We sell workshop equipment from a catalogue to small machine shops and repair shops. Many lift baskets of parts in and out of cleaning tanks by hand, and ask us for a wall-mounted pneumatic jib crane with a hand control at the load.

1. Lift 80 kg anywhere from 450 mm to 1.7 m from the slewing axis.
2. Lift through 2 m, with the hook coming within 300 mm of the floor. Moving the load in or out must not change its height.
3. Raise the full load at 0.2 m/s or more. The control takes 10 N at most, and pushing the load along the boom 50 N.
4. Lost air or a cut hose must not drop the load, and it must be possible to lower it without air. If the load slips off, the hook may jump 0.3 m at most.
5. Dry compressed air at 0.6 to 0.7 MPa is the only supply. The tanks make the air damp, so no electrics.
6. It bolts to our installers' six M16 wall sleeves: two columns 290 mm apart, three rows 180 mm apart, the middle row 2.63 m above the floor. It fits under a 4 m ceiling and weighs under 110 kg.
7. It swings at least 150 degrees on a flat wall. The installer can set the limits in steps of 15 degrees or finer.
8. EN 14238 applies, with a proof load of 125%. Any rope drive is to meet mechanism group M5.
9. A fitter can change seals, and any rope, on site with hand tools.
10. We expect 150 a year, at a works cost under 3,500 euros and no more than 12,000 euros of tooling in all.

We have machining, sheet-metal, welding, painting and a print room. Outside suppliers offer every usual kind of casting, moulding, forging, extrusion, gear cutting, grinding, heat treatment, plating and spring making.

---

**1. What the hook and the wall see**

- 80 kg is 785 N. At 1,712 mm this gives 1.34 kN·m about the slew axis. Boom and handle add about 0.33, so the rated moment is 1.7 kN·m.
- The worst case is a hook caught under something fixed while the air pulls. I limit that pull to about 1,165 N (decision 3), which gives 2.3 kN·m. Structure and pivot are sized for this.
- With the boom along the wall, the same moment twists the bracket. No sum below covers that twist: the top flange and its welds must be worked out before release, and get gussets under the neck if they fall short.

**2. The lift lies in the boom**

- A direct vertical cylinder needs a body over 2 m long above a hook that rises to 2.2 m. That passes the 4 m ceiling, so the cylinder lies in the boom and pulls a rope.
- With a single fall, pushing the trolley out would raise the hook. Instead the rope runs from the boom's tip over the trolley, down round the hook block, up again and on to the root. The hook hangs in two falls and keeps its height.
- Four rope parts inside the cylinder against two falls give twice the stroke as lift: 1,000 mm for 2 m. A 2 m stroke would not fit a 1.7 m boom.
- The sheaves sit inside the pressure room. The piston's pair is turned 14.4 degrees about the cylinder's axis and the fixed one 28.9, so every rope part runs straight.

**3. Bore, pressure and rope**

- The hook gets half the piston's force. A preset regulator holds the supply to 0.55 MPa, and 0.05 MPa stands behind the piston.
- An 80 mm bore gives 5,027 mm² × 0.5 MPa = 2.51 kN. Less 7% friction, that is about 1,165 N at the hook, or 1.5 times the rating.
- A 63 mm bore would give 725 N and could not lift the load.
- The rope is 2.4 mm steel under a nylon coat to 3.2 mm, and breaks at 4.1 kN. Each fall carries about 400 N, a factor of 10.
- The smallest sheaves have a 48 mm pitch diameter, 20 times the steel core, as M5 asks.

**4. A short pivot on a stub bracket**

- The bracket is an H-section stub welded from S235 plate, with a 50 mm square strut. At 2.3 kN·m on the pivot, the moment at the wall is about 2.65 kN·m. The top anchors stand 430 mm above the plate's lower edge, so each takes 2.65 / 0.43 / 2 = 3.1 kN.
- The air unit hangs from the wall plate at hand height, on a 60 mm aluminium angle of about 1.7 kg. Screwed to the wall, it would need two sleeves more than the installers' six.
- Two 30212 tapered roller bearings stand back to back, with pressure centres about 80 mm apart. Each takes 2.3 / 0.08 = 29 kN, against a static rating of 114 kN. Face to face in the same room, the centres would be 40 mm apart and the force double.
- The C45 spindle is 60 mm outside and 38 inside, so the air line and the lowering cable rise through it. It sees 2.3 kN·m / 17,800 mm³ = 129 MPa.
- The pivot body is sand-cast in A356 round a core. Cut from solid, it would start as a 22 kg billet; a die-casting tool would use up the tooling budget.
- The casting is heat-treated to T6. I estimate 60 MPa at the limiter's force. As cast it would yield at 85, a factor of 1.4, which is too thin over people's heads. T6 yields at about 165 and gives 165 / 60 = 2.75.
- Its flange has 36 stop holes, so limits move in 10 degree steps. Rubber sleeves soften the stop.

**5. A boom hung from two rods**

- An extruded aluminium rail carries the trolley. A 94 x 120 mm box with 2.5 mm walls above it houses the cylinder. Aluminium keeps down the mass that the operator swings.
- A bare cantilever would load the eight M8 screws at the rail's root with 2.1 kN·m / (8 × 32 mm) = 8.2 kN each, more than their friction can hold.
- Two 10 mm stainless rods therefore run from the head to the tip at 12.5 degrees. They pass 360 mm from the root bolt and take 2.2 / 0.36 / 2 = 3.1 kN each, or 53 MPa in the thread.
- The head is two 8 mm S355 plates welded to a 25 mm base.

**6. Trolley**

It runs inside the rail on four 45 mm acetal wheels, away from splashes. Two 28 mm side rollers in the 29 mm slot keep the axle tips 1.75 mm off the rail's walls. It needs no drive.

**7. Air that holds, and a hook that must not jump**

- A pilot-operated holding valve screws straight into the cylinder's port. It opens for lowering only while the grip is pushed down, so with the grip let go, a burst handle hose or lost supply leaves the load hanging.
- The throttle that meters lowering is built into this valve. On the handle, it would let the load sink fast if the lifting line were cut during lowering. It is set with 80 kg on the hook and the lifting line unplugged, so a cut line gives no more than full lowering speed.
- A valve on the cylinder bleeds it through a 0.8 mm orifice, for lowering without air. A knob at hand height opens it by a sheathed cable. A valve down there would need a hose full of the load's air, and the load would sink at an estimated 30 mm/s if that hose broke.
- If the load slips off, the trapped air expands. A speed fuse in the supply cannot stop that, because the energy is already in the barrel. The catch must grip the rope.
- The sheave at the boom's root runs on a hub 4 mm off its pivot. When it spins too fast, two sprung pawls hook the hub's ratchet, and the sheave swings down and clamps the rope on a shoe.

**8. Handle**

- Separate buttons would keep one hand from steering the load. Here the grip slides 3 mm each way on the load rod and works a spool valve: up lifts, down lowers.
- The centring spring gives 5.4 N at full travel. The spring that carries the grip's weight adds 1.1 N, so the hand needs about 6.5 N.
- The hand pushes some 186 mm beside the rod, and the bushes stand 75 mm apart. Plain bushes with a friction of 0.2 would eat up most of the push, so these are ball bushes.

**Making, at 150 a year**

- Bracket and head: laser-cut plate, a milled head base, sawn tube and MAG welds, with no tooling beyond jigs.
- Pivot body: sand casting, heat-treated to T6, turned and drilled. Spindle: turned, with ground seats.
- Rail and housing: extrusions, sawn and drilled; the housing's hatch opening is milled.
- Air unit's hanger and shelf: aluminium angle, sawn and drilled.
- Cylinder caps, trolley, slider and valve block: milled aluminium, the trolley and slider black anodised.
- Sheaves and wheels: turned acetal. Four sizes do not repay four moulds. Only the catch's sheave is turned from aluminium.
- Hose carriers: printed.
- Spool and sleeve: hardened stainless steel, ground as a pair.
- Bought: bearings, seals, honed barrel, swaged rope, valves, lowering cable, fittings, hoses and hook.

**Hoses**

Supply, lifting and pilot lines leave through a hatch in the housing. They hang in three loops under the rail, then coil down beside the rope. They pull on the hook block, not on the grip.

**Assembly and service**

1. Anchor the bracket, and screw the air unit's angle to its wall plate.
2. Build, preload and grease the pivot on the bench, then bolt it on. Add the head.
3. Reeve the rope on the bench, slide the barrel over the piston, close the cylinder and test it for leaks.
4. Slide the cylinder into the housing, and screw the rail beneath.
5. Fit hose carriers, catch, trolley and tip plate, laying in the rope.
6. Bolt the boom to the head and tension the rods.
7. Hang the handle, connect the hoses and the lowering cable, and test at 125% load.

The rope's end studs pass the gland, so a ready-made rope goes in without swaging.

**Check against the brief**

1. Reach: 402 to 1,712 mm, met. Load: the pull is 1.5 times what 80 kg needs; the pivot casting's strength is to be tested, and the bracket's twist worked out.
2. Lift: 2,000 mm, from 230 mm above the floor, at constant height but for the boom's slight flex. Met.
3. Speed: the throttles allow 0.32 m/s, and I estimate 0.22 at full load after hose losses; the throttle in the holding valve may cost some of it. To be tested; under 0.2, the lifting line needs a wider bore than 5 mm. Grip: 6.5 N from the springs; friction and hose drag to be tested. Trolley push: estimated under 40 N, to be tested.
4. Lost air, cut hose and lowering without air: met by layout. With the grip at rest, no hose holds the load's air. If the lifting line is cut during lowering, the load sinks at no more than full lowering speed until the grip is let go. Hook jump: estimated at 0.26 m, to be drop-tested.
5. Air only: met. Damp: open, as the load rod is bare steel and its ball bushes have no seals; it needs a rustproof rod and sealed bushes.
6. Anchors: the holes fit, 290 and 180 mm apart with the middle row at 2,632 mm; the installers must confirm that each sleeve holds 3.1 kN. The air unit hangs from the wall plate and needs no sleeves of its own. Height: 3,515 mm, met. Mass: estimated at 87 to 102 kg, to be weighed.
7. Swing: with the pins moved in, 170 degrees on a flat wall. The next holes out would put the tip into the wall. Steps of 10 degrees. Met.
8. M5: sheave ratio 48 / 2.4 = 20 against 20, rope factor 10 against 4.5, met. The hook's pull exceeds the 981 N proof load; proof test and EN 14238 assessment to be done.
9. Rope and seals: met with hand tools, but the cylinder must be drawn and opened to change the rope.
10. Cost: not costed, neither the 3,500 euros nor the 12,000 for tooling. Prices are needed for parts and labour, two extrusion dies, the casting's pattern and core box, and the jigs. The welded bracket, sand casting and turned sheaves serve it.

Weak spots that stay open:

- The load hangs on trapped air, a spring of about 0.8 N/mm at mid-stroke (0.47 MPa absolute × 5,027 mm² / 760 mm / 4). I have yet to ask the buyer whether so soft a hold suits the tanks.
- The first touch down after a rest may let the load settle some 25 mm. If that is too much, a smaller bleed must keep the lifting line charged for longer.
- The pivot casting's 60 MPa at the limiter's force is an estimate, to be tested. Its heat treatment adds some cost per piece.
- The catch may trip again as the handle falls back, and the rope's coat needs a look after each trip. The pawls' springs must be matched to this in the drop test.

design.py (build123d, millimetres) builds the pieces and their assembly, and ends with product, the parts list, where each made piece names the folder of its shop programs. Its other words: bodies: what moves as one, the first standing still; joins: how the copies of a body hold; joints: a tree, each at 0 in the pose drawn; holds_by: the pair that keeps a setting, or hand, or load; stops: copies that meet at the end of a range; couples: gears, screws, belts and cables; followers: pushed along until they touch; springs: their two ends; cables: drawn only; order: each copy with the way it comes from, and how far; show: about six seconds of the product at work; stands: false if it is held, hung or bolted down; mounted: what a wall, door or bench holds; in_place: wound, tied or threaded where it sits; carries: the load of its use; yearly: how many are made in a year; spec: the ratings, loads, sizes and flows of such a product; drives: what moves each axis; tools: tool points with their payload. Part 1 of 4:

FILE: design.py
"""Wall-mounted pneumatic balancing jib crane: 80 kg, 1.7 m reach, 2 m lift, with a force-sensing handle.

The slew axis is the z axis and the boom points along +x. A cylinder in the boom's upper tier takes in the
rope in four parts; the hook block hangs in two falls, so it keeps its height while the trolley runs.
A catch at the boom's root clamps the rope if the load comes off.
Heights count from the hook's underside at mid-stroke, which hangs 1,230 above the workshop's floor.
"""

import math
from collections import namedtuple

from build123d import *


X, Y, Z = Vector(1, 0, 0), Vector(0, 1, 0), Vector(0, 0, 1)
SIDES = (-1, 1)

# ---------------------------------------------------------------- stock and threads
PLATE_3, PLATE_5, PLATE_6, PLATE_8, PLATE_10, PLATE_13, PLATE_16 = 3.04, 4.76, 6.35, 7.94, 9.53, 12.7, 15.88
Thread = namedtuple("Thread", "d pitch core clear")
M4, M5, M6 = Thread(4, 0.7, 3.3, 4.5), Thread(5, 0.8, 4.2, 5.5), Thread(6, 1, 5, 6.6)
M8, M10, M12 = Thread(8, 1.25, 6.8, 9), Thread(10, 1.5, 8.5, 11), Thread(12, 1.75, 10.2, 13.5)
M8_FINE, M12_FINE, M16, M60 = Thread(8, 1, 7, 9), Thread(12, 1, 11, 13), Thread(16, 2, 14, 18), Thread(60, 2, 58, 62)
G18, G14, G38 = Thread(9.728, 0.907, 8.8, 10), Thread(13.157, 1.337, 11.8, 14), Thread(16.662, 1.337, 15.5, 17)  # ISO 228 air ports
Bore = namedtuple("Bore", "at along d depth finish sink thread thread_depth", defaults=("", 0, None, 0))


def tapped(at, along, thread, depth, drilled=None, finish=""):
    """A tapped hole. Unless its drilled depth is given, it is drilled three pitches past the thread."""
    return Bore(at, along, thread.core, drilled or depth + 3 * thread.pitch, finish, 0, thread, depth)


def polar(radius, angle, z=0):
    return radius * math.cos(math.radians(angle)), radius * math.sin(math.radians(angle)), z


def ring_of(count, radius, z=0, start=0):
    return [polar(radius, start + 360 * k / count, z) for k in range(count)]


def rectangle(x0, y0, x1, y1, radius=0):
    return [(x0, y0, radius), (x1, y0, radius), (x1, y1, radius), (x0, y1, radius)]


def both_sides(half):
    """An outline from its right half."""
    return [*half, *[(-p[0], *p[1:]) for p in reversed(half)]]


# ---------------------------------------------------------------- axes and pose
BOOM_ANGLE, SLEW_HALF = 6, 135  # boom off the wall's normal; swing to each stop
TROLLEY_X, TROLLEY_IN, TROLLEY_OUT = 1032, 630, 680
LIFT, LIFT_UP, REEVING = 2000, 1000, 2  # the hook moves twice as far as the piston
GRIP_TRAVEL = 3  # each way
PAYLOAD_KG, PAYLOAD_N = 80, 785

# ---------------------------------------------------------------- wall bracket
WALL_FACE, WALL_Z, WALL_W, WALL_H = -180, 1402, 390, 500
ANCHORS = [(s * 145, k * 180) for s in SIDES for k in (-1, 0, 1)]  # M16 bolts into the building's bonded sleeves
SPARE_HOLES, SPARE_D = [(s * 130, k * 222) for s in SIDES for k in SIDES], 16
BEAM_W, BEAM_BOTTOM, BEAM_TOP, BEAM_END = 175, 1442, 1620, 80  # H-section welded from plate
BEAM_L, BEAM_H, TOP_FLANGE_T = BEAM_END - WALL_FACE, BEAM_TOP - BEAM_BOTTOM, PLATE_13
STRUT_W, STRUT_WALL, STRUT_R, STRUT_LEG = 50, 3, 5, 215  # at 45 degrees; the leg is to its centre line
STRUT_L = STRUT_LEG * math.sqrt(2)
STRUT_HOLES = [Bore((0, STRUT_W / 2, 0), -Y, 4, STRUT_WALL)]  # vents the tube while it is welded
PIVOT_Z, SEAT_D, SEAT_BORE = 1699, 232, 137
NECK_D, NECK_WALL, NECK_H = 152.4, 6.35, PIVOT_Z - PLATE_13 - BEAM_TOP
PIVOT_BOLTS = ring_of(6, 98, start=30)
SEAT_HOLES = [tapped((x, y, PLATE_13), -Z, M12, PLATE_13, PLATE_13) for x, y, _ in PIVOT_BOLTS]
RISER_Y = 14  # the air hose rises here into the spindle
RELEASE_HOLE = Bore((11, 11, TOP_FLANGE_T), -Z, 5, TOP_FLANGE_T, sink=6)  # for the lowering cable

# ---------------------------------------------------------------- air unit, hung from the wall plate at hand height
REGULATOR_OUT, REGULATOR_Y, REGULATOR_Z, REGULATOR_NECK = 36, 35, 193, Thread(28, 1, 27, 28.5)
SHELF_LEG, SHELF_T, SHELF_SPAN, SHELF_SCREWS = 60, 5, (-95, 115), [(0, 48, z) for z in (20, 60)]  # M6 screws into the hanger
REGULATOR_X, REGULATOR_W, REGULATOR_PORT_Z = WALL_FACE + SHELF_T + REGULATOR_OUT, 40, -18
REGULATOR_PORTS = [tapped((s * REGULATOR_W / 2, 0, REGULATOR_PORT_Z), -s * X, G14, 10, 11) for s in SIDES]
LIMITER_D, LIMITER_L, SHUT_OFF_L, LOWERING_Y, LOWERING_H, PULL_L = 22, 50, 52, -75, 45, 20
LIMITER_PORT = [tapped((0, 0, LIMITER_L), -Z, G14, 10, 11)]
SHELF_HOLES = [Bore((REGULATOR_OUT, 0, 0), Y, REGULATOR_NECK.clear, SHELF_T, "flat"), tapped((REGULATOR_OUT, 0, LOWERING_Y), Y, M8_FINE, SHELF_T, SHELF_T),
               *[Bore(p, X, M6.clear, SHELF_T) for p in SHELF_SCREWS]]
HANGER_Y, HANGER_Z = REGULATOR_Y + 10, REGULATOR_Z + SHELF_T - SHELF_LEG  # cut from the same angle as the regulator plate
HANGER_L, HANGER_SCREWS = WALL_Z - 170 - HANGER_Z, [(HANGER_Y + 27, z) for z in (-230, -190)]  # M8 screws into the wall plate
HANGER_HOLES = [*[tapped((SHELF_T, REGULATOR_Y + z - HANGER_Y, SHELF_LEG - y), -X, M6, SHELF_T, SHELF_T) for _, y, z in SHELF_SCREWS],
                *[Bore((0, y - HANGER_Y, WALL_Z + z - HANGER_Z), X, M8.clear, SHELF_T) for y, z in HANGER_SCREWS]]

# ---------------------------------------------------------------- pivot; heights from the flange's underside
FLANGE_D, FLANGE_T, BODY_D, BODY_BOTTOM, BODY_TOP = 295, 16, 136, -71, 51
TAPER_BORE, TAPER_D, TAPER_T = 60, 110, 23.75  # two opposed 30212 bearings
CUP_SEAT, CONE_SEAT, SHOULDER_BORE = 109.93, 60.02, 100
LOWER_BEARING, UPPER_BEARING = -56, 28  # back faces of the cones
LOWER_CUP, UPPER_CUP = LOWER_BEARING + TAPER_T, UPPER_BEARING - TAPER_T
SEAL_BORE, SEAL_T, LOCKNUT_D, LOCKNUT_T = 90, 12, 80, 12
STOP_R, STOP_COUNT, STOP_HOLE, STOP_ANGLE = 133, 36, 12.2, SLEW_HALF + 10  # on site the pins are moved in to keep the boom off the walls
CAP_SCREWS, CAP_BORE = ring_of(4, 61.5, BODY_BOTTOM, 45), 45
NIPPLE_WAY = X.rotate(Axis.Z, 120)
NIPPLE_AT = NIPPLE_WAY * BODY_D / 2 + Z * 33  # between two bolts, where a grease gun reaches it
BODY_OUTSIDE = [(BODY_D / 2 - 1, BODY_BOTTOM), (BODY_D / 2, BODY_BOTTOM + 1), (BODY_D / 2, 0), (FLANGE_D / 2 - 1, 0), (FLANGE_D / 2, 1),
                (FLANGE_D / 2, FLANGE_T - 1), (FLANGE_D / 2 - 1, FLANGE_T), (BODY_D / 2, FLANGE_T), (BODY_D / 2, BODY_TOP - 1), (BODY_D / 2 - 1, BODY_TOP)]
BODY_INSIDE = [(CUP_SEAT / 2 + 1, BODY_BOTTOM), (CUP_SEAT / 2, BODY_BOTTOM + 2), (CUP_SEAT / 2, LOWER_CUP), (SHOULDER_BORE / 2, LOWER_CUP),
               (SHOULDER_BORE / 2, UPPER_CUP), (CUP_SEAT / 2, UPPER_CUP), (CUP_SEAT / 2, BODY_TOP - 2), (CUP_SEAT / 2 + 1, BODY_TOP)]
BODY_HOLES = [*[Bore(p, -Z, STOP_HOLE, FLANGE_T) for p in ring_of(STOP_COUNT, STOP_R, FLANGE_T, 5)],
              *[Bore((x, y, FLANGE_T), -Z, M12.clear, FLANGE_T) for x, y, _ in PIVOT_BOLTS],
              *[tapped(p, Z, M4, 9) for p in CAP_SCREWS], tapped(NIPPLE_AT, -NIPPLE_WAY, M6, 14, 14)]
SPINDLE_TOP, SPINDLE_TAIL, SPINDLE_BORE, PILOT_D, PILOT_H = 56, -75, 38, 48, 8
SPINDLE_THREAD = (LOWER_BEARING - LOCKNUT_T - 1, LOWER_BEARING - 2)
SPINDLE_RELIEF = (57, SPINDLE_THREAD[1], SPINDLE_THREAD[1] + 4)
SPINDLE_OUTSIDE = [(21.5, SPINDLE_TAIL), (22, SPINDLE_TAIL + 0.5), (22, SPINDLE_THREAD[0]), (M60.d / 2 - 1.5, SPINDLE_THREAD[0]),
                   (M60.d / 2, SPINDLE_THREAD[0] + 1.5), (M60.d / 2, SPINDLE_RELIEF[1]), (CONE_SEAT / 2, SPINDLE_RELIEF[2]),
                   (CONE_SEAT / 2, UPPER_BEARING), (36, UPPER_BEARING), (36, UPPER_BEARING + 2), (SEAL_BORE / 2 - 1, UPPER_BEARING + 2),
                   (SEAL_BORE / 2, UPPER_BEARING + 5), (SEAL_BORE / 2, SPINDLE_TOP - 0.5), (SEAL_BORE / 2 - 0.5, SPINDLE_TOP),
                   (PILOT_D / 2 - 0.1, SPINDLE_TOP), (PILOT_D / 2 - 0.1, SPINDLE_TOP + PILOT_H - 1), (PILOT_D / 2 - 1.1, SPINDLE_TOP + PILOT_H)]
SPINDLE_INSIDE = [(SPINDLE_BORE / 2 + 1, SPINDLE_TAIL), (SPINDLE_BORE / 2, SPINDLE_TAIL + 1),
                  (SPINDLE_BORE / 2, SPINDLE_TOP + PILOT_H - 1), (SPINDLE_BORE / 2 + 1, SPINDLE_TOP + PILOT_H)]
HEAD_SCREWS = ring_of(8, 34, start=22.5)
SPINDLE_HOLES = [tapped((x, y, SPINDLE_TOP), -Z, M10, 17, 20.5) for x, y, _ in HEAD_SCREWS]
SLEEVE_D, SLEEVE_BORE, SLEEVE_L = 23, 15, 26  # rubber on each stop pin
STOP_THREAD, STOP_AF, STOP_COLLAR = (-42, -13), 22, 4
STOP_SHANK = [(4.8, STOP_THREAD[0]), (6, STOP_THREAD[0] + 1.2), (6, 0)]
STOP_POST = [(r, STOP_COLLAR + z) for r, z in [(SLEEVE_BORE / 2, 0), (SLEEVE_BORE / 2, SLEEVE_L), (9, SLEEVE_L), (9, SLEEVE_L + 1), (7, SLEEVE_L + 3)]]

# ---------------------------------------------------------------- head
HEAD_Z, HEAD_HALF, BASE_T = PIVOT_Z + SPINDLE_TOP, 64, 25
HEAD_BACK, HEAD_FRONT, HEAD_TOE, HEAD_H = -76, 54, 126, 530
HEAD_BASE = [(-HEAD_HALF, -HEAD_HALF, 60), (HEAD_TOE, -HEAD_HALF, 4), (149, -16, 10), (149, 16, 10), (HEAD_TOE, HEAD_HALF, 4), (-HEAD_HALF, HEAD_HALF, 60)]
HEAD_HEEL, HEAD_SOLE = -4, 5  # the heel carries the weld back past the slew axis; the sole passes 12 over the stop pins
HEAD_PLATE = [(HEAD_HEEL, HEAD_SOLE, 2), (HEAD_TOE, HEAD_SOLE, 4), (HEAD_TOE, 55, 10), (HEAD_FRONT + 2, 184, 10), (HEAD_FRONT, 322, 40),
              (-10, HEAD_H, 8), (HEAD_BACK, HEAD_H, 8), (HEAD_BACK, 180, 20), (6, 48, 12), (HEAD_HEEL, 30, 4)]
HUB_D, HUB_H, HUB_ROOM, HUB_ROOF, HUB_HOLE = 108, 36, 86, 6, 36
HUB_SCREWS = ring_of(2, 48.5, start=90)
HUB_OUTSIDE = [(HUB_D / 2, 0), (HUB_D / 2, HUB_H - 1), (HUB_D / 2 - 1, HUB_H)]
HUB_INSIDE = [(HUB_ROOM / 2, 0), (HUB_ROOM / 2, HUB_H - HUB_ROOF), (HUB_HOLE / 2, HUB_H - HUB_ROOF), (HUB_HOLE / 2, HUB_H)]
HUB_HOLES = [Bore((x, y, HUB_H), -Z, M4.clear, HUB_H) for x, y, _ in HUB_SCREWS]
BASE_HOLES = [*[Bore((x, y, BASE_T), -Z, M10.clear, BASE_T) for x, y, _ in HEAD_SCREWS], Bore((STOP_R, 0, BASE_T), -Z, STOP_HOLE, BASE_T),
              *[tapped((x, y, BASE_T), -Z, M4, 11) for x, y, _ in HUB_SCREWS]]
CROSS_Z, CROSS_SCREWS = 1955, [(HEAD_BACK + HEAD_FRONT) / 2 + 35 * (k - 1.5) for k in range(4)]
CROSS_PLATE = rectangle(HEAD_BACK, -HEAD_HALF, HEAD_FRONT, HEAD_HALF, 1)
CROSS_HOLES = [tapped((x, s * HEAD_HALF, PLATE_13 / 2), -s * Y, M6, 14) for s in SIDES for x in CROSS_SCREWS]
ROOT_BOLT, CHEEK_BOLTS = (81, 1849), [(70, 1816), (104, 1800)]
BOOM_BOLT_HOLES = [(*ROOT_BOLT, M12.clear), *[(*p, M10.clear) for p in CHEEK_BOLTS]]
TRUNNION_AT, TRUNNION_D, TRUNNION_L = (-56, 2248), 24, 151
CIRCLIP_D, CIRCLIP_Y, CIRCLIP_GROOVE = 22.9, 72.4, 1.3  # DIN 471 size 24
TRUNNION_GROOVES = [(CIRCLIP_D, s * CIRCLIP_Y, s * (CIRCLIP_Y + CIRCLIP_GROOVE)) for s in SIDES]
BRACE_Y, BRACE_ANGLE, BRACE_IN, BRACE_SEAT, BRACE_L = 53, 12.5, 10, 1967, 1994  # the seat is measured from the trunnion
BRACE_THREADS = (26, 40)
BRACE_WAY = X.rotate(Axis.Y, BRACE_ANGLE)
TRUNNION_HOLES = [tapped((TRUNNION_D / 2, 0, s * BRACE_Y), -X, M10, TRUNNION_D, TRUNNION_D) for s in SIDES]
HEAD_PLATE_HOLES = [(x, z - HEAD_Z, d) for x, z, d in [*[(x, CROSS_Z, M6.clear) for x in CROSS_SCREWS], *BOOM_BOLT_HOLES, (*TRUNNION_AT, TRUNNION_D + 0.5)]]

# ---------------------------------------------------------------- rope, sheaves and rollers
ROPE_D, GROOVE_R, GROOVE_FLARE, RIM, ROLLER_W = 3.2, 1.7, 15, 3.5, 10
LARGE_PITCH, SMALL_PITCH, WHEEL_D, SIDE_ROLLER_D = 66, 48, 45, 28  # the small sheaves are 20 times the rope's 2.4 steel core (ISO 4308, M5)
BALL_BORE, BALL_D, BALL_W, BALL_SEAT, BALL_LIP, BALL_BEAD = 8, 22, 7, 21.9, 19.5, 21.6  # 608 bearing, pressed in past a bead
ROLLER_INSIDE = [(BALL_LIP / 2, -ROLLER_W / 2), (BALL_LIP / 2, -BALL_W / 2), (BALL_SEAT / 2, -BALL_W / 2), (BALL_SEAT / 2, BALL_W / 2),
                 (BALL_BEAD / 2, BALL_W / 2), (BALL_BEAD / 2, ROLLER_W / 2 - 0.8), (BALL_SEAT / 2 + 0.2, ROLLER_W / 2)]
SPACER_D, SPACER_BORE, WHEEL_SPACER, SHORT_SPACER, LONG_SPACER = 12, 8.2, 3, 5, 13.5
NARROW_GAP, WIDE_GAP = BALL_W + 2 * SHORT_SPACER + 0.2, BALL_W + 2 * LONG_SPACER + 0.4
DOWEL_D, DOWEL_SEAT, KEEPER_L, KEEPER_GAP = 5, 4.98, 26, 1.5  # a pin close over the rim keeps a slack rope in its groove
KEEPER_Z, TWIN_Y = SMALL_PITCH / 2 + RIM + KEEPER_GAP + DOWEL_D / 2, SHORT_SPACER + BALL_W / 2
# The piston's sheaves are turned about the cylinder's axis, and the fixed one twice as far, so that every part of the rope runs straight
TWIST, ENTRY_R = math.degrees(math.atan2(TWIN_Y, LARGE_PITCH / 2)), round(math.hypot(TWIN_Y, LARGE_PITCH / 2))
PIN_D, PIN_HEAD_D, PIN_HEAD_T, PIN_PLAY, PIN_END = 7.98, 12, 1.5, 0.3, 1.2
CLIP_D, CLIP_GROOVE = 6, 0.75  # DIN 6799 size 6

# ---------------------------------------------------------------- boom
BOOM_ROOT, BOOM_TIP = 122, 1857
BOOM_L = BOOM_TIP - BOOM_ROOT
RAIL_Z, RAIL_HALF, RAIL_H, RAIL_ROOF, RAIL_LIP, TRACK_HALF, SLOT_HALF = 1790, 40, 90, 5, 6, 28, 14.5
T_SLOTS, T_MOUTH, T_WIDTH, T_LIP, T_FLOOR, RAIL_LINE = (11, 68), 8.2, 16, 37.5, 30, 38  # side slots for M8
RAIL_SECTION = both_sides([
    (TRACK_HALF, RAIL_H - RAIL_ROOF), (TRACK_HALF, RAIL_LIP), (SLOT_HALF, RAIL_LIP), (SLOT_HALF, 0), (RAIL_HALF - 1, 0), (RAIL_HALF, 1),
    *[p for z in T_SLOTS for p in [
        (RAIL_HALF, z - T_MOUTH / 2), (T_LIP, z - T_MOUTH / 2), (T_LIP, z - T_WIDTH / 2), (T_FLOOR, z - T_WIDTH / 2),
        (T_FLOOR, z + T_WIDTH / 2), (T_LIP, z + T_WIDTH / 2), (T_LIP, z + T_MOUTH / 2), (RAIL_HALF, z + T_MOUTH / 2),
        *([(RAIL_HALF, RAIL_LINE - 1), (RAIL_HALF - 0.8, RAIL_LINE), (RAIL_HALF, RAIL_LINE + 1)] if z < RAIL_LINE else [])]],
    (RAIL_HALF, RAIL_H - 1), (RAIL_HALF - 1, RAIL_H)])
RAIL_CHAMBERS = [[(s * T_FLOOR, 31), (s * T_LIP, 31), (s * T_LIP, 57), (s * T_FLOOR, 57)] for s in SIDES]
RAIL_PORTS = [(s * 34, z) for s in SIDES for z in (25, 83)]
HOUSING_W, HOUSING_H, HOUSING_WALL, HOUSING_R = 94, 120, 2.5, 3
AXIS_Z = RAIL_Z + RAIL_H + HOUSING_H / 2
AXLE_Z = RAIL_Z + RAIL_LIP + WHEEL_D / 2
ROPE_Z, ENTRY_Z = AXLE_Z + SMALL_PITCH / 2, AXIS_Z - ENTRY_R
DEFLECTOR_AT = (82, 0, (ROPE_Z + ENTRY_Z) / 2)
CHEEK_BACK, CHEEK_END, TONGUE_T, CHEEK_DOWEL_L = 56, 176, 10.5, 60
SHIM_T, SHIM = 0.61, [(58, 1790, 2), (116, 1790, 2), (116, 1818, 2), (93, 1861, 2), (58, 1861, 2)]  # picked to suit the welded head
CHEEK_HALF = HEAD_HALF - SHIM_T
CHEEK = [(CHEEK_BACK - BOOM_ROOT, -2, 3), (CHEEK_END - BOOM_ROOT, -2, 3), (CHEEK_END - BOOM_ROOT, 88, 3), (-4, 88, 10), (-20, 98, 6), (CHEEK_BACK - BOOM_ROOT, 98, 6)]
NUT_L, NUT_W, NUT_T, NUT_PITCH, CHEEK_NUT_X = 46, 15, 7, 30, 149  # slot nuts, as high as a full M8 nut
NUT_HOLES = [tapped((s * NUT_PITCH / 2, 0, NUT_T), -Z, M8, NUT_T, NUT_T) for s in SIDES]
BUFFER_D, BUFFER_L, BUFFER_STUD, BUFFER_Z = 20, 15, 10, 1816
CUSHION_D, CUSHION_STUD = 50, 25  # takes the piston's full 2.5 kN at the top of the lift
ANGLE_L, ANGLE_H, ANGLE_T, ANGLE_W = 100, 75, 8, 40  # the rail's inner stop
TIP_T, TIP_PLATE = 10, both_sides([(42, 0, 4), (67, 14, 8), (67, 50, 8), (42, RAIL_H, 4)])
TERMINAL_THREAD, TERMINAL_L, TERMINAL_D, TERMINAL_SKIRT = 24, 34, 4.8, 8  # swaged rope ends, slim enough to pass the gland

# ---------------------------------------------------------------- runaway catch, about the deflection sheave's centre
# The sheave runs on an eccentric hub, which the rope's pull keeps trailing. If the hook rises at 0.9 m/s or starts at 2.5 g, two pawls
# hook the hub's ratchet. The sheave swings down and clamps the rope on the shoe with 1 kN, and harder as it pulls. Lowering frees it.
# A hook that loses its rated load is driven 12 mm and gets 7 J at most.
CATCH_PITCH, CATCH_D, DRUM_BORE, DRUM_FLOOR, DRUM_TOP = ENTRY_Z - ROPE_Z, 74, 68, 7, 12.5
THROW, CATCH_SWING, SHOE_GAP = 4, 30, 0.8
THIN_BORE, THIN_D, THIN_SEAT, THIN_JOURNAL, THIN_LIP = 20, 32, 31.98, 20.01, 29.5  # 6804 bearing, as wide as the 608; N7 and k5
RATCHET_TEETH, RATCHET_ROOT, RATCHET_TIP, RATCHET_ROOM = 30, 15.5, 17, 37
CATCH_RIM = [(CATCH_D / 2 - 0.5, -ROLLER_W / 2), (CATCH_D / 2, 0.5 - ROLLER_W / 2), (CATCH_D / 2, DRUM_TOP - 0.5), (CATCH_D / 2 - 0.5, DRUM_TOP)]
CATCH_SEAT = [(THIN_SEAT / 2 + 0.4, -ROLLER_W / 2), (THIN_SEAT / 2, 1 - ROLLER_W / 2), (THIN_SEAT / 2, BALL_W / 2), (THIN_LIP / 2, BALL_W / 2)]
CATCH_DRUM = [(THIN_LIP / 2, DRUM_FLOOR - 1), (RATCHET_ROOM / 2, DRUM_FLOOR - 1), (RATCHET_ROOM / 2, DRUM_FLOOR), (DRUM_BORE / 2, DRUM_FLOOR), (DRUM_BORE / 2, DRUM_TOP)]
CATCH_HALF, DRIVE_PIN_X, DRIVE_PIN_D, DRIVE_PIN_L = LONG_SPACER + BALL_W / 2, 5, 4, 12
RATCHET_Z = CATCH_HALF - SHORT_SPACER - PLATE_5
ECCENTRIC = [(11, -CATCH_HALF), (11.5, 0.5 - CATCH_HALF), (11.5, -BALL_W / 2), (THIN_JOURNAL / 2, -BALL_W / 2),
             (THIN_JOURNAL / 2, RATCHET_Z - 1), (THIN_JOURNAL / 2 - 0.4, RATCHET_Z)]
ECCENTRIC_HOLES = [Bore((-THROW, 0, RATCHET_Z), -Z, BALL_BORE + 0.03, CATCH_HALF + RATCHET_Z, "ream"),
                   Bore((DRIVE_PIN_X, 0, RATCHET_Z), -Z, DRIVE_PIN_D - 0.02, CATCH_HALF + RATCHET_Z, "ream")]
PAWL_PIVOT, PAWL_IN, PAWL_OUT, PAWL_TAIL, PAWL_HOOK, PAWL_SWING, PAWL_SPRING_ANGLE = 25, 20, 30.5, -105, 56, 6, -25
RATCHET = [polar(r, PAWL_HOOK + 360 * k / RATCHET_TEETH)[:2] for k in range(RATCHET_TEETH) for r in (RATCHET_TIP, RATCHET_ROOT)]
RATCHET_HOLES = [Bore((-THROW, 0, PLATE_5), -Z, BALL_BORE + 0.2, PLATE_5), Bore((DRIVE_PIN_X, 0, PLATE_5), -Z, DRIVE_PIN_D + 0.1, PLATE_5)]
PAWL_HEAD = [polar(r, PAWL_HOOK + angle)[:2] for r, angle in [(RATCHET_TIP + 0.8, 0), (21, 12), (PAWL_OUT, 11), (DRUM_BORE / 2, 5), (PAWL_OUT, 0)]]
SHOULDER_D, SHOULDER_L, SHOULDER_THREAD = 5, 5, 8
PAWL_HOLES = [Bore((PAWL_PIVOT, 0, PLATE_5), -Z, SHOULDER_D + 0.1, PLATE_5),
              Bore(polar(PAWL_OUT, PAWL_SPRING_ANGLE, PLATE_5 / 2), -X.rotate(Axis.Z, PAWL_SPRING_ANGLE), 3.3, PAWL_OUT - PAWL_PIVOT)]
CATCH_HOLES = [tapped(p, -Z, M4, SHOULDER_THREAD + 1, DRUM_FLOOR + ROLLER_W / 2) for p in ring_of(2, PAWL_PIVOT, DRUM_FLOOR)]
Coil = namedtuple("Coil", "wire outer coils free fitted")
PAWL_SPRING = Coil(0.3, 3, 12, 13, DRUM_BORE / 2 - PAWL_PIVOT)  # 1.2 N
SHOE_L, SHOE_H, RIB_W = 34, 14, 3
RIB_TOP, SHOE_TOP = -(CATCH_PITCH + ROPE_D) / 2 - SHOE_GAP, -CATCH_D / 2 - polar(THROW, CATCH_SWING)[1]  # the rim lands before the rope is crushed
SHOE = rectangle(-SHOE_L / 2, -CATCH_HALF, SHOE_L / 2, CATCH_HALF, 1)
SHOE_HOLES = [Bore((s * 9, -CATCH_HALF, SHOE_TOP - SHOE_H / 2), Y, BALL_BORE - 0.02, 2 * CATCH_HALF, "ream") for s in SIDES]
CHEEK_DOWELS = [Vector(DEFLECTOR_AT) + Vector(x, 0, z) for x, _, z in [(-THROW, 0, 0), *[hole.at for hole in SHOE_HOLES]]]

# ---------------------------------------------------------------- cylinder
BORE_D, BARREL_WALL, STROKE = 80, 3, LIFT / REEVING
CAP_T, SPIGOT_D, SPIGOT_L, ORING_CORD = 30, 79.8, 14, 2.5
ORING_GROOVE = (76, 5, 8.4)
CAP_FLOOR, CAP_HALF = HOUSING_WALL - HOUSING_H / 2, HOUSING_W / 2 - HOUSING_WALL - 0.5
CAP_TOP = -CAP_FLOOR - 1
CAP_OUTLINE = both_sides([(CAP_HALF, CAP_FLOOR, 3), (CAP_HALF, CAP_TOP, 3)])
PISTON_D, PISTON_L, SPACER_ROD_L, SPACER_ROD_Y, STUD_IN = 79.2, 48, 260, 31, 12
WEAR_GROOVES, SEAL_GROOVE = [(76.9, 3, 13), (76.9, 35, 45)], (68, 17, 25)
PISTON = [(PISTON_D / 2 - 0.5, 0), (PISTON_D / 2, 1), (PISTON_D / 2, PISTON_L - 1), (PISTON_D / 2 - 0.5, PISTON_L)]
BARREL_END = BOOM_TIP - CAP_T
PISTON_TOP = BARREL_END - SPIGOT_L - BUFFER_L - PISTON_L  # its pressure face with the hook right up
PISTON_X = PISTON_TOP - LIFT_UP / REEVING
BARREL_START = PISTON_TOP - STROKE - SPACER_ROD_L - SPIGOT_L
BARREL_L, CAP_FACE, CAP_BACK = BARREL_END - BARREL_START, BARREL_START + SPIGOT_L, BARREL_START - CAP_T
TIE_BOLTS, TIE_L, TIE_THREADS = [(s * 34, k * 44) for s in SIDES for k in SIDES], BARREL_L + CAP_T + STUD_IN + 11, (14, 20)
FORK_W, FORK_T, FORK_BASE, FORK_AXLE, FORK_L, FORK_SCREW = 46, 32, 10, 54, 66, 9
FORK = both_sides([(FORK_W / 2, 0, 1), (FORK_W / 2, FORK_L, 1), (WIDE_GAP / 2, FORK_L, 1), (WIDE_GAP / 2, FORK_BASE, 7)])
FORK_HOLES = [Bore((FORK_W / 2, FORK_AXLE, 0), -X, BALL_BORE, FORK_W, "ream"), *[Bore((0, 0, s * FORK_SCREW), Y, M6.clear, FORK_BASE) for s in SIDES]]
PISTON_HOLES = [tapped((0, s * FORK_SCREW, 0), Z, M6, 12) for s in SIDES]
GLAND_AT, ANCHOR_AT, PORT_AT, VENT_AT, SUPPLY_AT = (0, -ENTRY_R), (0, LARGE_PITCH / 2), (-12, 25), (0, -26), (0, -8)
RELEASE_AT, FEED_AT, RETURN_AT, RETURN_INLET, RETURN_DEPTH, PLUG_L = (22, -20), (0, 30), (-18, 48), 24, 20, 8
GLAND_AF, GLAND_HEAD, GLAND_THREAD, GLAND_PORT, GLAND_L, GLAND_MOUTH, ROPE_SEAL_D, ROPE_SEAL_W = 14, 8, 8, 11, 13, 9, 9.5, 3.2
GLAND = [(4.35, -GLAND_L), (4.65, 0.3 - GLAND_L), (4.65, -GLAND_THREAD), (5.3, -GLAND_THREAD), (6, 0.7 - GLAND_THREAD), (6, 0)]
GLAND_BORE = Bore((0, 0, GLAND_HEAD), -Z, 5.2, GLAND_HEAD + GLAND_L, sink=GLAND_MOUTH)
GLAND_RELIEF = (10.5, -2, 0)
BLOCK_T, FOOT_Y = 20, 9
FEET_X = [BOOM_ROOT + BLOCK_T / 2, BARREL_START - 10, BARREL_END + 10]  # pairs of screws hold rail, housing and blocks together
FOOT_HOLES = [tapped((s * FOOT_Y, CAP_FLOOR, -10), Y, M6, 15, 17.5) for s in SIDES]
RELEASE_PORT = [tapped((*RELEASE_AT, -CAP_T), Z, G18, 9, 16), Bore((*RELEASE_AT, SPIGOT_L), -Z, M5.clear, CAP_T)]
ROOT_CAP_HOLES = [*[Bore((*p, -CAP_T), Z, M6.clear, CAP_T) for p in TIE_BOLTS],
                  *[tapped(p, -Z, M6, 12) for p in ring_of(2, FORK_SCREW, SPIGOT_L, 90 + 2 * TWIST)],
                  *[tapped(p, -Z, M8, STUD_IN + 2) for p in ring_of(2, SPACER_ROD_Y, SPIGOT_L, 2 * TWIST)],
                  tapped((*PORT_AT, -CAP_T), Z, G38, 11, 14, "flat"), Bore((*PORT_AT, -CAP_T), Z, 6.6, CAP_T + SPIGOT_L),
                  tapped((*GLAND_AT, -CAP_T), Z, M12_FINE, 9, GLAND_PORT, "flat"), Bore((*GLAND_AT, -CAP_T), Z, ROPE_SEAL_D, GLAND_L + 2 * ROPE_SEAL_W + 0.2, "seat")]
ROOT_CAP_WAYS = [tapped((*ANCHOR_AT, SPIGOT_L), -Z, M5, STUD_IN + 2), Bore((*RETURN_AT, -CAP_T), Z, 9, CAP_T), *RELEASE_PORT, *FOOT_HOLES,
                 Bore((*GLAND_AT, GLAND_PORT - CAP_T), Z, M5.clear, CAP_T + SPIGOT_L - GLAND_PORT, sink=ROPE_SEAL_D + 1.3)]
TAIL_CAP_HOLES = [*[tapped((*p, 0), -Z, M6, STUD_IN + 2) for p in TIE_BOLTS], tapped((0, 0, SPIGOT_L), -Z, M10, CUSHION_STUD + 3),
                  tapped((*VENT_AT, -CAP_T), Z, G14, 10, 13, "flat"), Bore((0, -CUSHION_D / 2 - 4.5, SPIGOT_L), -Z, 8, CAP_T + SPIGOT_L - 11, "flat")]
TAIL_CAP_WAYS = [tapped((-RETURN_AT[0], RETURN_AT[1], 0), -Z, G18, 9), Bore((-RETURN_AT[0], RETURN_AT[1], 0), -Z, 7, RETURN_DEPTH + 4.5),
                 tapped((-RETURN_AT[0], CAP_TOP, -RETURN_DEPTH), -Y, M8_FINE, PLUG_L + 2, CAP_TOP - RETURN_INLET + 3),
                 Bore((-RETURN_AT[0], RETURN_INLET, SPIGOT_L), -Z, 5, SPIGOT_L + RETURN_DEPTH + 4.5), *FOOT_HOLES]
ROOT_BLOCK_HOLES = [Bore((*GLAND_AT, 0), -Z, 9, BLOCK_T), Bore((*RELEASE_AT, 0), -Z, 5, BLOCK_T),
                    tapped((*SUPPLY_AT, 0), -Z, G14, BLOCK_T, BLOCK_T), tapped((*FEED_AT, 0), -Z, G14, 10, 14)]
ROOT_BLOCK_WAYS = [tapped((0, CAP_TOP, -BLOCK_T / 2), -Y, M8_FINE, PLUG_L + 2, CAP_TOP - SUPPLY_AT[1]), *FOOT_HOLES]

# ---------------------------------------------------------------- hoses
HOSE_D, HOSE_BORE, PILOT_HOSE_D, HOSE_BEND, PORT_L, SOCKET_D, SOCKET_DEPTH = 8, 5, 4, 28, 8, 14, 10
SUPPLY, PILOT, LIFTING = LINES = (-1, 0, 1)  # side by side
HOSE_PITCH = HOSE_D + PILOT_HOSE_D
CLAMP_X, CLAMP_W, CLAMP_GRIP, GROMMET_PITCH, GROMMET_Z, GROMMET_HOLE = 312, 18, 7.5, 24, 1960, 12  # on the far side
CLAMP = both_sides([(NUT_L / 2, TONGUE_T, 1), (NUT_L / 2, 0, 1), (HOSE_PITCH - 2, 0, 0.5), (HOSE_PITCH - 2, CLAMP_GRIP, 3.4)])
CLAMP_HOLES = [Bore((s * NUT_PITCH / 2, TONGUE_T, 0), -Y, 8.4, TONGUE_T) for s in SIDES]
HATCH_L, HATCH_H, HATCH_R, HATCH_LAP, HATCH_T = 300, 80, 38, 14, 1.9  # opens on the fittings and the rope gland
HATCH_SCREWS = [(74 * (k - 1.5), s * 47) for s in SIDES for k in range(4)]
HATCH = rectangle(CLAMP_X - BOOM_ROOT - HATCH_L / 2, -HATCH_H / 2, CLAMP_X - BOOM_ROOT + HATCH_L / 2, HATCH_H / 2, HATCH_R)
EYE_Y, EYE_Z, EYE_D = -53, 1778, 7.5  # the eyes pinch the hose
CARRIERS_X, CARRIERS_PARKED, CARRIER_L, CARRIER_WEB = (540, 605), (188, 220), 30, 14
CARRIER = both_sides([(22, RAIL_LIP + 3, 1), (22, RAIL_LIP), (SLOT_HALF - 0.5, RAIL_LIP), (SLOT_HALF - 0.5, -0.8), (22, -0.8), (22, -3.8, 1),
                      (CARRIER_WEB / 2, -3.8, 2), (CARRIER_WEB / 2, -22, 3)])
LOOPS_Z = (1596, 1522, 1494)
UNION_AT, UNION_L, UNION_Y = (888, 12, 1568), 36, 9
COIL_AT, COIL_R, COIL_H, COIL_TURNS, COIL_SAG = Vector(913, 0, 511), 37, 955, 10, 48  # its own weight opens the upper turns
TAIL_TURNS = [(26, -52, 300), (22, -112, 130)]  # quarter turns: radius, z, pitch
SLACK_TURNS = [(r, -160 - 16 * k, 64) for k, r in enumerate((44, 40, 34, 30, 31, 34, 36))]
FITTING_L, CHECK_L, HOLDING_L, HOLDING_ARM, THROTTLE_OUT, THROTTLE_ARM, ELBOW_STUD, ELBOW_ARM = 20, 40, 44, 22, 13, 24, 3.5, 17

RAIL_HOLES = [*[Bore((x - BOOM_ROOT, s * FOOT_Y, RAIL_H), -Z, M6.clear, RAIL_ROOF) for x in FEET_X for s in SIDES],
              *[tapped((BOOM_L, *p), -X, M6, 17) for p in RAIL_PORTS]]
HOUSING_HOLES = [Bore((x - BOOM_ROOT, s * FOOT_Y, -HOUSING_H / 2), Z, M6.clear, HOUSING_WALL) for x in FEET_X for s in SIDES]
HATCH_HOLES = [Bore((CLAMP_X - BOOM_ROOT + x, HOUSING_W / 2, z), -Y, 3.3, HOUSING_WALL) for x, z in HATCH_SCREWS]
ANGLE_HOLES = [*[Bore((BOOM_ROOT + ANGLE_L - FEET_X[0], 0, s * FOOT_Y), Y, M6.clear, ANGLE_T) for s in SIDES],
               Bore((0, RAIL_Z + RAIL_H - RAIL_ROOF - ROPE_Z, 0), X, 9, ANGLE_T), tapped((0, RAIL_Z + RAIL_H - RAIL_ROOF - BUFFER_Z, 0), X, M6, ANGLE_T, ANGLE_T)]
BRACE_STARTS = [Vector(TRUNNION_AT[0], s * BRACE_Y, TRUNNION_AT[1]) for s in SIDES]
TIP_WAY = Vector(0, BRACE_WAY.Z, BRACE_WAY.X)
TIP_SEATS = [Vector(s * BRACE_Y, TRUNNION_AT[1] - RAIL_Z, TRUNNION_AT[0] - BOOM_TIP) + TIP_WAY * BRACE_SEAT for s in SIDES]
TIP_HOLES = [*[Bore((*p, TIP_T), -Z, M6.clear, TIP_T) for p in RAIL_PORTS], Bore((0, ROPE_Z - RAIL_Z, TIP_T), -Z, M5.clear, TIP_T),
             tapped((0, BUFFER_Z - RAIL_Z, TIP_T), -Z, M6, TIP_T, TIP_T)]
TIP_SLANT_HOLES = [*[Bore(p + TIP_WAY * 6, -TIP_WAY, 22, 6, "flat") for p in TIP_SEATS], *[Bore(p, -TIP_WAY, M10.clear, TIP_T) for p in TIP_SEATS]]

# ---------------------------------------------------------------- trolley, inside the rail
TROLLEY_W, TROLLEY_NOSE, TROLLEY_TAIL, TROLLEY_BOTTOM, TROLLEY_TOP = 27, 130, 165 - PLATE_6, -18.5, 38.5
ROPE_CHANNEL_Z = 16.5
WHEEL_X, WHEEL_Y, SIDE_ROLLER_X = 92, TROLLEY_W / 2 + WHEEL_SPACER + BALL_W / 2, 117  # the side rollers keep the axles' tips 1.75 off the rail's wall
AXLE_GRIP = 2 * WHEEL_Y + BALL_W
TROLLEY = [(-TROLLEY_TAIL, -TROLLEY_W / 2, 1), (TROLLEY_NOSE, -TROLLEY_W / 2, 2), (TROLLEY_NOSE, TROLLEY_W / 2, 2), (-TROLLEY_TAIL, TROLLEY_W / 2, 1)]
TROLLEY_WINDOW = both_sides([(79, s * NARROW_GAP / 2, 7) for s in SIDES])
TOW_SCREWS = (-9, 7)
TROLLEY_HOLES = [*[Bore((s * x, -TROLLEY_W / 2, 0), Y, BALL_BORE, TROLLEY_W, "ream") for s in SIDES for x in (SMALL_PITCH, WHEEL_X)],
                 *[Bore((s * SMALL_PITCH, -TROLLEY_W / 2, KEEPER_Z), Y, DOWEL_SEAT, TROLLEY_W, "ream") for s in SIDES],
                 *[tapped((s * SIDE_ROLLER_X, 0, TROLLEY_BOTTOM), Z, M8, 16) for s in SIDES], *[tapped((-TROLLEY_TAIL, 0, z), X, M5, 12) for z in TOW_SCREWS]]
TOW_ARM = [(12, 16, 3), (-12, 16, 3), (-12, -31, 2), (-36, -31, 2), (-40, -29.5, 2), (-68, -29.5, 10), (-68, -51.5, 10), (-40, -51.5, 10), (-30, -43, 6), (12, -43, 8)]
TOW_HOLES = [Bore((0, z, 0), Z, M5.clear, PLATE_6, sink=11.2) for z in TOW_SCREWS]

# ---------------------------------------------------------------- hook block; heights from its sheave
BLOCK_Z, BLOCK_W, BLOCK_TOP, BLOCK_SOLE, BLOCK_LEG, BLOCK_FLOOR = 360, TROLLEY_W, 30, -58, -88, -30
HOOK_BLOCK = [(-35, BLOCK_TOP, 3), (-35, -15, 20), (-32, BLOCK_LEG, 1), (-13, BLOCK_LEG, 1), (-13, BLOCK_SOLE, 6.5), (20, BLOCK_SOLE, 5), (35, -15, 20),
              (35, BLOCK_TOP, 3), (12, BLOCK_TOP, 7), (0, 43, 6), (-12, BLOCK_TOP, 7)]
SPOOL_X, GUIDE_Y, GUIDE_L, ROD_IN, ROLL_PIN_D, ROLL_PIN_L = -23, 8, 20, 18, 4, 26
LUG_EYE, LUG_SCREWS = (-48, 0), [(-24, -42), (-13, -42)]  # behind the block
LUG = [(-31, -49, 3), (-7, -49, 3), (-7, -32, 3), (-38, 17, 4), (-57, 17, 5), (-57, -15, 5), (-31, -30, 4)]
HOOK_BLOCK_HOLES = [Bore((0, 0, BLOCK_W / 2), -Z, BALL_BORE, BLOCK_W, "ream"), Bore((0, KEEPER_Z, BLOCK_W / 2), -Z, DOWEL_SEAT, BLOCK_W, "ream"),
                    Bore((0, BLOCK_SOLE + ROD_IN / 2, BLOCK_W / 2), -Z, ROLL_PIN_D, BLOCK_W), tapped((0, BLOCK_SOLE, 0), Y, M10, ROD_IN + 2, 24),
                    Bore((SPOOL_X, BLOCK_LEG, -GUIDE_Y), Y, DOWEL_SEAT, GUIDE_L / 2 + 2, "ream"), *[tapped((*p, -BLOCK_W / 2), Z, M4, 9) for p in LUG_SCREWS]]

# ---------------------------------------------------------------- handle; heights from the valve's middle
VALVE_Z, HANDLE_HALF = 195, 22
SLIDER_TOP, SLIDER_BOTTOM, SLIDER_RIGHT, SLIDER_LEFT, BRIDGE_LEFT = BLOCK_Z + BLOCK_LEG - GRIP_TRAVEL - VALVE_Z, -54, 24, -12, -38
VALVE_HALF, VALVE_LEFT, GRIP_Z = 45, -44, 19
FLANGE_Z = VALVE_Z + SLIDER_BOTTOM - GRIP_TRAVEL
ROD_D, BUSH_SEAT, BUSH_D, BUSH_BORE, BUSH_L, SPRING_ROOM = 12, 19, 19.025, 12.04, 28, 25  # KH1228 ball bushes on an h6 shaft
PUSH_HOLE = 6.6  # the push pins clear it wherever the valve block is screwed down
VALVE_SCREWS, COVER_SCREWS = [(s * 15, k * 35) for s in SIDES for k in SIDES], [(-35, s * 7) for s in SIDES]
SLIDER = [(BRIDGE_LEFT, SLIDER_BOTTOM), (SLIDER_RIGHT, SLIDER_BOTTOM, 4), (SLIDER_RIGHT, SLIDER_TOP, 4), (BRIDGE_LEFT, SLIDER_TOP, 4)]
SLIDER_HOLES = [Bore((0, 0, SLIDER_TOP), -Z, BUSH_SEAT, SLIDER_TOP - SLIDER_BOTTOM, "ream"),
                Bore((SPOOL_X, 0, SLIDER_TOP), -Z, PUSH_HOLE, SLIDER_TOP - VALVE_HALF), Bore((SPOOL_X, GUIDE_Y, SLIDER_TOP), -Z, 5.3, 14),
                tapped((SLIDER_RIGHT, 0, GRIP_Z), -X, M12, 17, 17), *[tapped((SLIDER_LEFT, *p), X, M4, 10) for p in VALVE_SCREWS]]
VALVE = [(VALVE_LEFT, -VALVE_HALF, 0.5), (SLIDER_LEFT, -VALVE_HALF, 0.5), (SLIDER_LEFT, VALVE_HALF, 1), (VALVE_LEFT, VALVE_HALF, 4)]
SPOOL_BORE, SPOOL_D, SPOOL_HALF, SPOOL_FILLET, PUSH_IN = 10, 9.99, 33, 0.5, 6  # spool and sleeve are ground as a pair
VALVE_BORE, LINER_D, SPRING_BORE, SEAT_T = 16, 15.9, 12.5, 1.6
SUPPLY_Z, WORK_PORT_Z, WORK_Z, VENT_Z = -1.5, 18.5, 13, 27  # from the top: exhaust, lifting line, supply, pilot line, vent
EXHAUST_Z, BLEED_Z, BLEED_D = 28.5, 25.6, 0.5
VALVE_PORTS = [(SPOOL_X, HANDLE_HALF, z) for z in (SUPPLY_Z, WORK_PORT_Z)]
VALVE_HOLES = [*[tapped(p, -Y, G14, 9.5, 12, "flat") for p in VALVE_PORTS], *[Bore(p, -Y, 4, 18) for p in VALVE_PORTS],
               tapped((SPOOL_X, HANDLE_HALF, -WORK_PORT_Z), -Y, M5, 6, 18), Bore((VALVE_LEFT, 0, VENT_Z), X, 4, 18), Bore((VALVE_LEFT, 0, -VENT_Z), X, 2, 15),
               *[Bore((VALVE_LEFT, *p), X, M4.clear, SLIDER_LEFT - VALVE_LEFT) for p in VALVE_SCREWS], *[tapped((*p, -VALVE_HALF), Z, M4, 9) for p in COVER_SCREWS]]
RELIEF_D, RELIEF_W, RELIEF_RAMP = 16.8, 3.4, 1.1  # 20 degree ramps lead the O-rings into the bore and past the ports' edges
RELIEF = [(VALVE_BORE / 2, -RELIEF_W / 2 - RELIEF_RAMP), (RELIEF_D / 2, -RELIEF_W / 2), (RELIEF_D / 2, RELIEF_W / 2), (VALVE_BORE / 2, RELIEF_W / 2 + RELIEF_RAMP)]
VALVE_INSIDE = [(VALVE_BORE / 2 + 0.7, -VALVE_HALF), (VALVE_BORE / 2, 2 - VALVE_HALF),
                *[(r, port + z) for port in (-VENT_Z, -WORK_PORT_Z, SUPPLY_Z, WORK_PORT_Z, VENT_Z) for r, z in RELIEF], (VALVE_BORE / 2, VALVE_HALF)]
EXHAUST_LEFT, EXHAUST_TOE, EXHAUST_SOLE, EXHAUST_FOOT = -53, -68, -53, -47  # the foot guards the silencer
EXHAUST_PLATE = [(VALVE_LEFT, EXHAUST_SOLE, 1), (VALVE_LEFT, VALVE_HALF, 1), (EXHAUST_LEFT, VALVE_HALF, 4), (EXHAUST_LEFT, EXHAUST_FOOT, 8.5),
                 (EXHAUST_TOE, EXHAUST_FOOT, 2), (EXHAUST_TOE, EXHAUST_SOLE, 2)]
EXHAUST_T = VALVE_LEFT - EXHAUST_LEFT
EXHAUST_HOLES = [tapped((VALVE_LEFT, 0, VENT_Z), -X, G14, EXHAUST_T, EXHAUST_T), *[Bore((VALVE_LEFT, *p), -X, M4.clear, EXHAUST_T) for p in [*VALVE_SCREWS, (0, -VENT_Z)]]]
LINER = [(LINER_D / 2 - 0.5, -SPOOL_HALF), (LINER_D / 2, 0.5 - SPOOL_HALF), (LINER_D / 2, SPOOL_HALF - 0.5), (LINER_D / 2 - 0.5, SPOOL_HALF)]
LINER_ROOT, LINER_CORD, LINER_RINGS = 13.5, 1.5, (-22.5, -5.5, 5.5, 22.5)
LINER_GROOVES = [*[(LINER_ROOT, z - 1, z + 1) for z in LINER_RINGS], (LINER_ROOT, -3, 3),
                 *[(LINER_ROOT, s * z0, s * z1) for s in SIDES for z0, z1 in ((8, 20), (25, 30.5))]]
LINER_HOLES = [*[Bore((0, LINER_ROOT / 2, z), -Y, 3, LINER_ROOT) for z in (-VENT_Z, -WORK_Z, 0, WORK_Z, EXHAUST_Z)], Bore((-LINER_ROOT / 2, 0, BLEED_Z), X, BLEED_D, 2.5)]
SPOOL = [(SPOOL_D / 2 - 0.3, -SPOOL_HALF), (SPOOL_D / 2, 0.5 - SPOOL_HALF), (SPOOL_D / 2, SPOOL_HALF - 0.5), (SPOOL_D / 2 - 0.3, SPOOL_HALF)]
# Grip raised: the bleed shuts at 0.7 and the supply opens at 1. Grip lowered: the pilot line's vent shuts at 0.5 and its supply opens at 0.6,
# the load creeps down through the bleed, and from 1 the exhaust opens by degrees
SPOOL_NECKS = [(7.5, -2.1, -26), (7.5, 2.5, 26)]
SPOOL_HOLES = [Bore((0, 0, s * SPOOL_HALF), -s * Z, d, depth) for s in SIDES for d, depth in ((DOWEL_D + 0.03, PUSH_IN), (4.8, PUSH_IN + 1))]
UPPER_PUSH_L, LOWER_PUSH_L = SLIDER_TOP + GRIP_TRAVEL - SPOOL_HALF + PUSH_IN, GRIP_TRAVEL - SLIDER_BOTTOM - SPOOL_HALF + PUSH_IN
COVER_HOLES = [Bore((SPOOL_X, 0, 0), Z, 5.3, PLATE_5), *[Bore((*p, 0), Z, M4.clear, PLATE_5, sink=9) for p in COVER_SCREWS]]
CENTRING_SPRING = Coil(0.7, 11.5, 5, 23.5, VALVE_HALF - SPOOL_HALF - SEAT_T)  # 4.4 N seated and 5.4 N at full travel
SUPPORT_SPRING = Coil(1.1, 17.5, 8, 66, SPRING_ROOM + GRIP_TRAVEL)  # carries the grip's 14 N
ROD_FLANGE = [(-50, -HANDLE_HALF, 5), (SLIDER_RIGHT, -HANDLE_HALF, 5), (SLIDER_RIGHT, HANDLE_HALF, 5), (-50, HANDLE_HALF, 5)]
ROD_FLANGE_HOLES = [Bore((0, 0, PLATE_6), -Z, 10.2, PLATE_6), tapped((SPOOL_X, 0, PLATE_6), -Z, M6, PLATE_6, PLATE_6)]  # a set screw takes up the push pins' play
STEM_D, STEM_L, STEM_STUD, GRIP_D, GRIP_L = 20, 111, 15, 28, 102
STEM = [(4.8, -STEM_STUD), (6, 1.2 - STEM_STUD), (6, 0), (STEM_D / 2 - 0.5, 0), (STEM_D / 2, 0.5), (STEM_D / 2, STEM_L - 0.5),
        (STEM_D / 2 - 0.5, STEM_L), (6, STEM_L), (6, STEM_L + STEM_STUD - 1.2), (4.8, STEM_L + STEM_STUD)]
STEM_RELIEFS = [(9.5, -3, 0), (9.5, STEM_L, STEM_L + 3)]
GRIP = [(STEM_D / 2, 0), (GRIP_D / 2, 10), (GRIP_D / 2, GRIP_L - 4), (GRIP_D / 2 - 3, GRIP_L)]

GRIP_HOLES, GRIP_KNURL = [tapped((0, 0, 0), Z, M12, STEM_STUD + 3)], (55, GRIP_L - 4)
SWIVEL_Z, SWIVEL_D, SWIVEL_H = 70, 26, 32
SWIVEL_HOLES = [tapped((0, 0, SWIVEL_H), -Z, M10, ROD_IN + 1, ROD_IN + 1), Bore((0, -SWIVEL_D / 2, SWIVEL_H - ROD_IN / 2), Y, ROLL_PIN_D, SWIVEL_D)]
ROD_BOTTOM, ROD_TOP = SWIVEL_Z + SWIVEL_H - ROD_IN, BLOCK_Z + BLOCK_SOLE + ROD_IN
ROD_L, ROD_SHOULDER = ROD_TOP - ROD_BOTTOM, FLANGE_Z - ROD_BOTTOM  # a nut clamps the flange against the shoulder
ROD_THREADS, ROD_NECK = [(M10, 0, ROD_SHOULDER - 4), (M10, ROD_L, ROD_L - ROD_IN - 2)], ROD_L - ROD_IN - 5
LOAD_ROD = [(4, 0), (5, 1), (5, ROD_SHOULDER), (ROD_D / 2, ROD_SHOULDER), (ROD_D / 2, ROD_NECK - 4), (5, ROD_NECK), (5, ROD_L - 1), (4, ROD_L)]  # the bushes go on over the taper
ROD_HOLES = [Bore((0, -M10.d / 2, z), Y, ROLL_PIN_D, M10.d) for z in (ROD_IN / 2, ROD_L - ROD_IN / 2)]
HOOK_WIRE, HOOK_BOWL_R, HOOK_BOWL_Z, HOOK_CROWN_R, HOOK_CROWN_Z = 10, 16, -49, 8, -22


# ---------------------------------------------------------------- features
def at(point, axis=Z, across=None):
    """A place whose z axis points along axis."""
    return Location(Plane(origin=point, z_dir=axis, x_dir=across))


def outline(corners, plane=Plane.XY):
    """A face through corners (x, y) or (x, y, radius)."""
    points = [c[:2] for c in corners]
    clockwise = sum(a[0] * b[1] - b[0] * a[1] for a, b in zip(points, points[1:] + points[:1])) < 0
    with BuildSketch(plane) as sketch:
        Polygon(*(points[::-1] if clockwise else points), align=None)
        for x, y, radius in [c for c in corners if len(c) == 3 and c[2]]:
            fillet(sketch.vertices().sort_by_distance((x, y, 0))[0], radius)
    return sketch.sketch


def discs(circles, plane=Plane.XY):
    """Faces for circles (x, y, diameter)."""
    with BuildSketch(plane) as sketch:
        for x, y, d in circles:
            with Locations((x, y)):
                Circle(d / 2)
    return sketch.sketch


def hexagon(across_flats, z=0):
    with BuildSketch(Plane.XY.offset(z)) as sketch:
        RegularPolygon(across_flats / 2, 6, major_radius=False)
    return sketch.sketch


def half_section(outside, inside=None):
    """The face that a round piece is revolved from; both lines are (radius, z) with z rising."""
    return outline([*outside, *reversed(inside or [(0, outside[0][1]), (0, outside[-1][1])])], Plane.XZ)


def round_bar(d, length, start=(0, 0, 0), along=Z, mode=Mode.ADD):
    with Locations(at(start, along)):
        Cylinder(d / 2, length, align=(Align.CENTER, Align.CENTER, Align.MIN), mode=mode)


def drill(bores):
    for bore in bores:
        round_bar(bore.d, bore.depth, bore.at, bore.along, Mode.SUBTRACT)
        if bore.thread:
            round_bar(bore.thread.d, bore.thread_depth, bore.at, bore.along, Mode.SUBTRACT)
        if bore.sink:
            with Locations(at(bore.at, bore.along)):
                Cone(bore.sink / 2, bore.d / 2, (bore.sink - bore.d) / 2, align=(Align.CENTER, Align.CENTER, Align.MIN), mode=Mode.SUBTRACT)


def groove(grooves, out_to=41):
    """Cuts grooves (root diameter, from z, to z) round the z axis."""
    for d, z0, z1 in grooves:
        revolve(outline(rectangle(d / 2, z0, out_to, z1), Plane.XZ), Axis.Z, mode=Mode.SUBTRACT)


def plate(face, thickness, holes=(), bores=()):
    with BuildPart() as piece:
        extrude(face, thickness)
        if holes:
            extrude(discs(holes), thickness, mode=Mode.SUBTRACT)
        drill(bores)
    return piece.part


def turned(outside, inside=None, grooves=(), bores=()):
    with BuildPart() as piece:
        revolve(half_section(outside, inside), Axis.Z)
        groove(grooves)
        drill(bores)
    return piece.part


def tube(d, bore, length):
    return plate(discs([(0, 0, d)]), length, [(0, 0, bore)])


def angle_bar(long, high, wall, span, bores):
    section = [(0, 0), (long, 0), (long, wall), (wall, wall), (wall, high), (0, high)]
    return plate(outline(section, Plane.XY.offset(span[0])), span[1] - span[0], bores=bores)


def rod(d, length, lead=0.5):
    with BuildPart() as piece:
        round_bar(d, length)
        chamfer(piece.edges().filter_by(GeomType.CIRCLE), lead)
    return piece.part


# ---------------------------------------------------------------- wall bracket
def make_wall_plate():
    face = outline(rectangle(-WALL_W / 2, -WALL_H / 2, WALL_W / 2, WALL_H / 2, 5))
    return plate(face, PLATE_16, [*[(*p, M16.clear) for p in ANCHORS], *[(*p, SPARE_D) for p in SPARE_HOLES]],
                 [tapped((*p, PLATE_16), -Z, M8, PLATE_16, PLATE_16) for p in HANGER_SCREWS])


def make_top_flange():
    return plate(outline(rectangle(WALL_FACE, -BEAM_W / 2, BEAM_END, BEAM_W / 2)), TOP_FLANGE_T, [(0, RISER_Y, GROMMET_HOLE)], [RELEASE_HOLE])


def make_bottom_flange():
    return plate(outline(rectangle(WALL_FACE, -BEAM_W / 2, BEAM_END, BEAM_W / 2)), PLATE_10)


def make_beam_web():
    return plate(outline(rectangle(0, 0, BEAM_L, BEAM_H - PLATE_10 - TOP_FLANGE_T)), PLATE_8)


def make_end_plate():
    return plate(outline(rectangle(-BEAM_W / 2, 0, BEAM_W / 2, BEAM_H, 2)), PLATE_10)
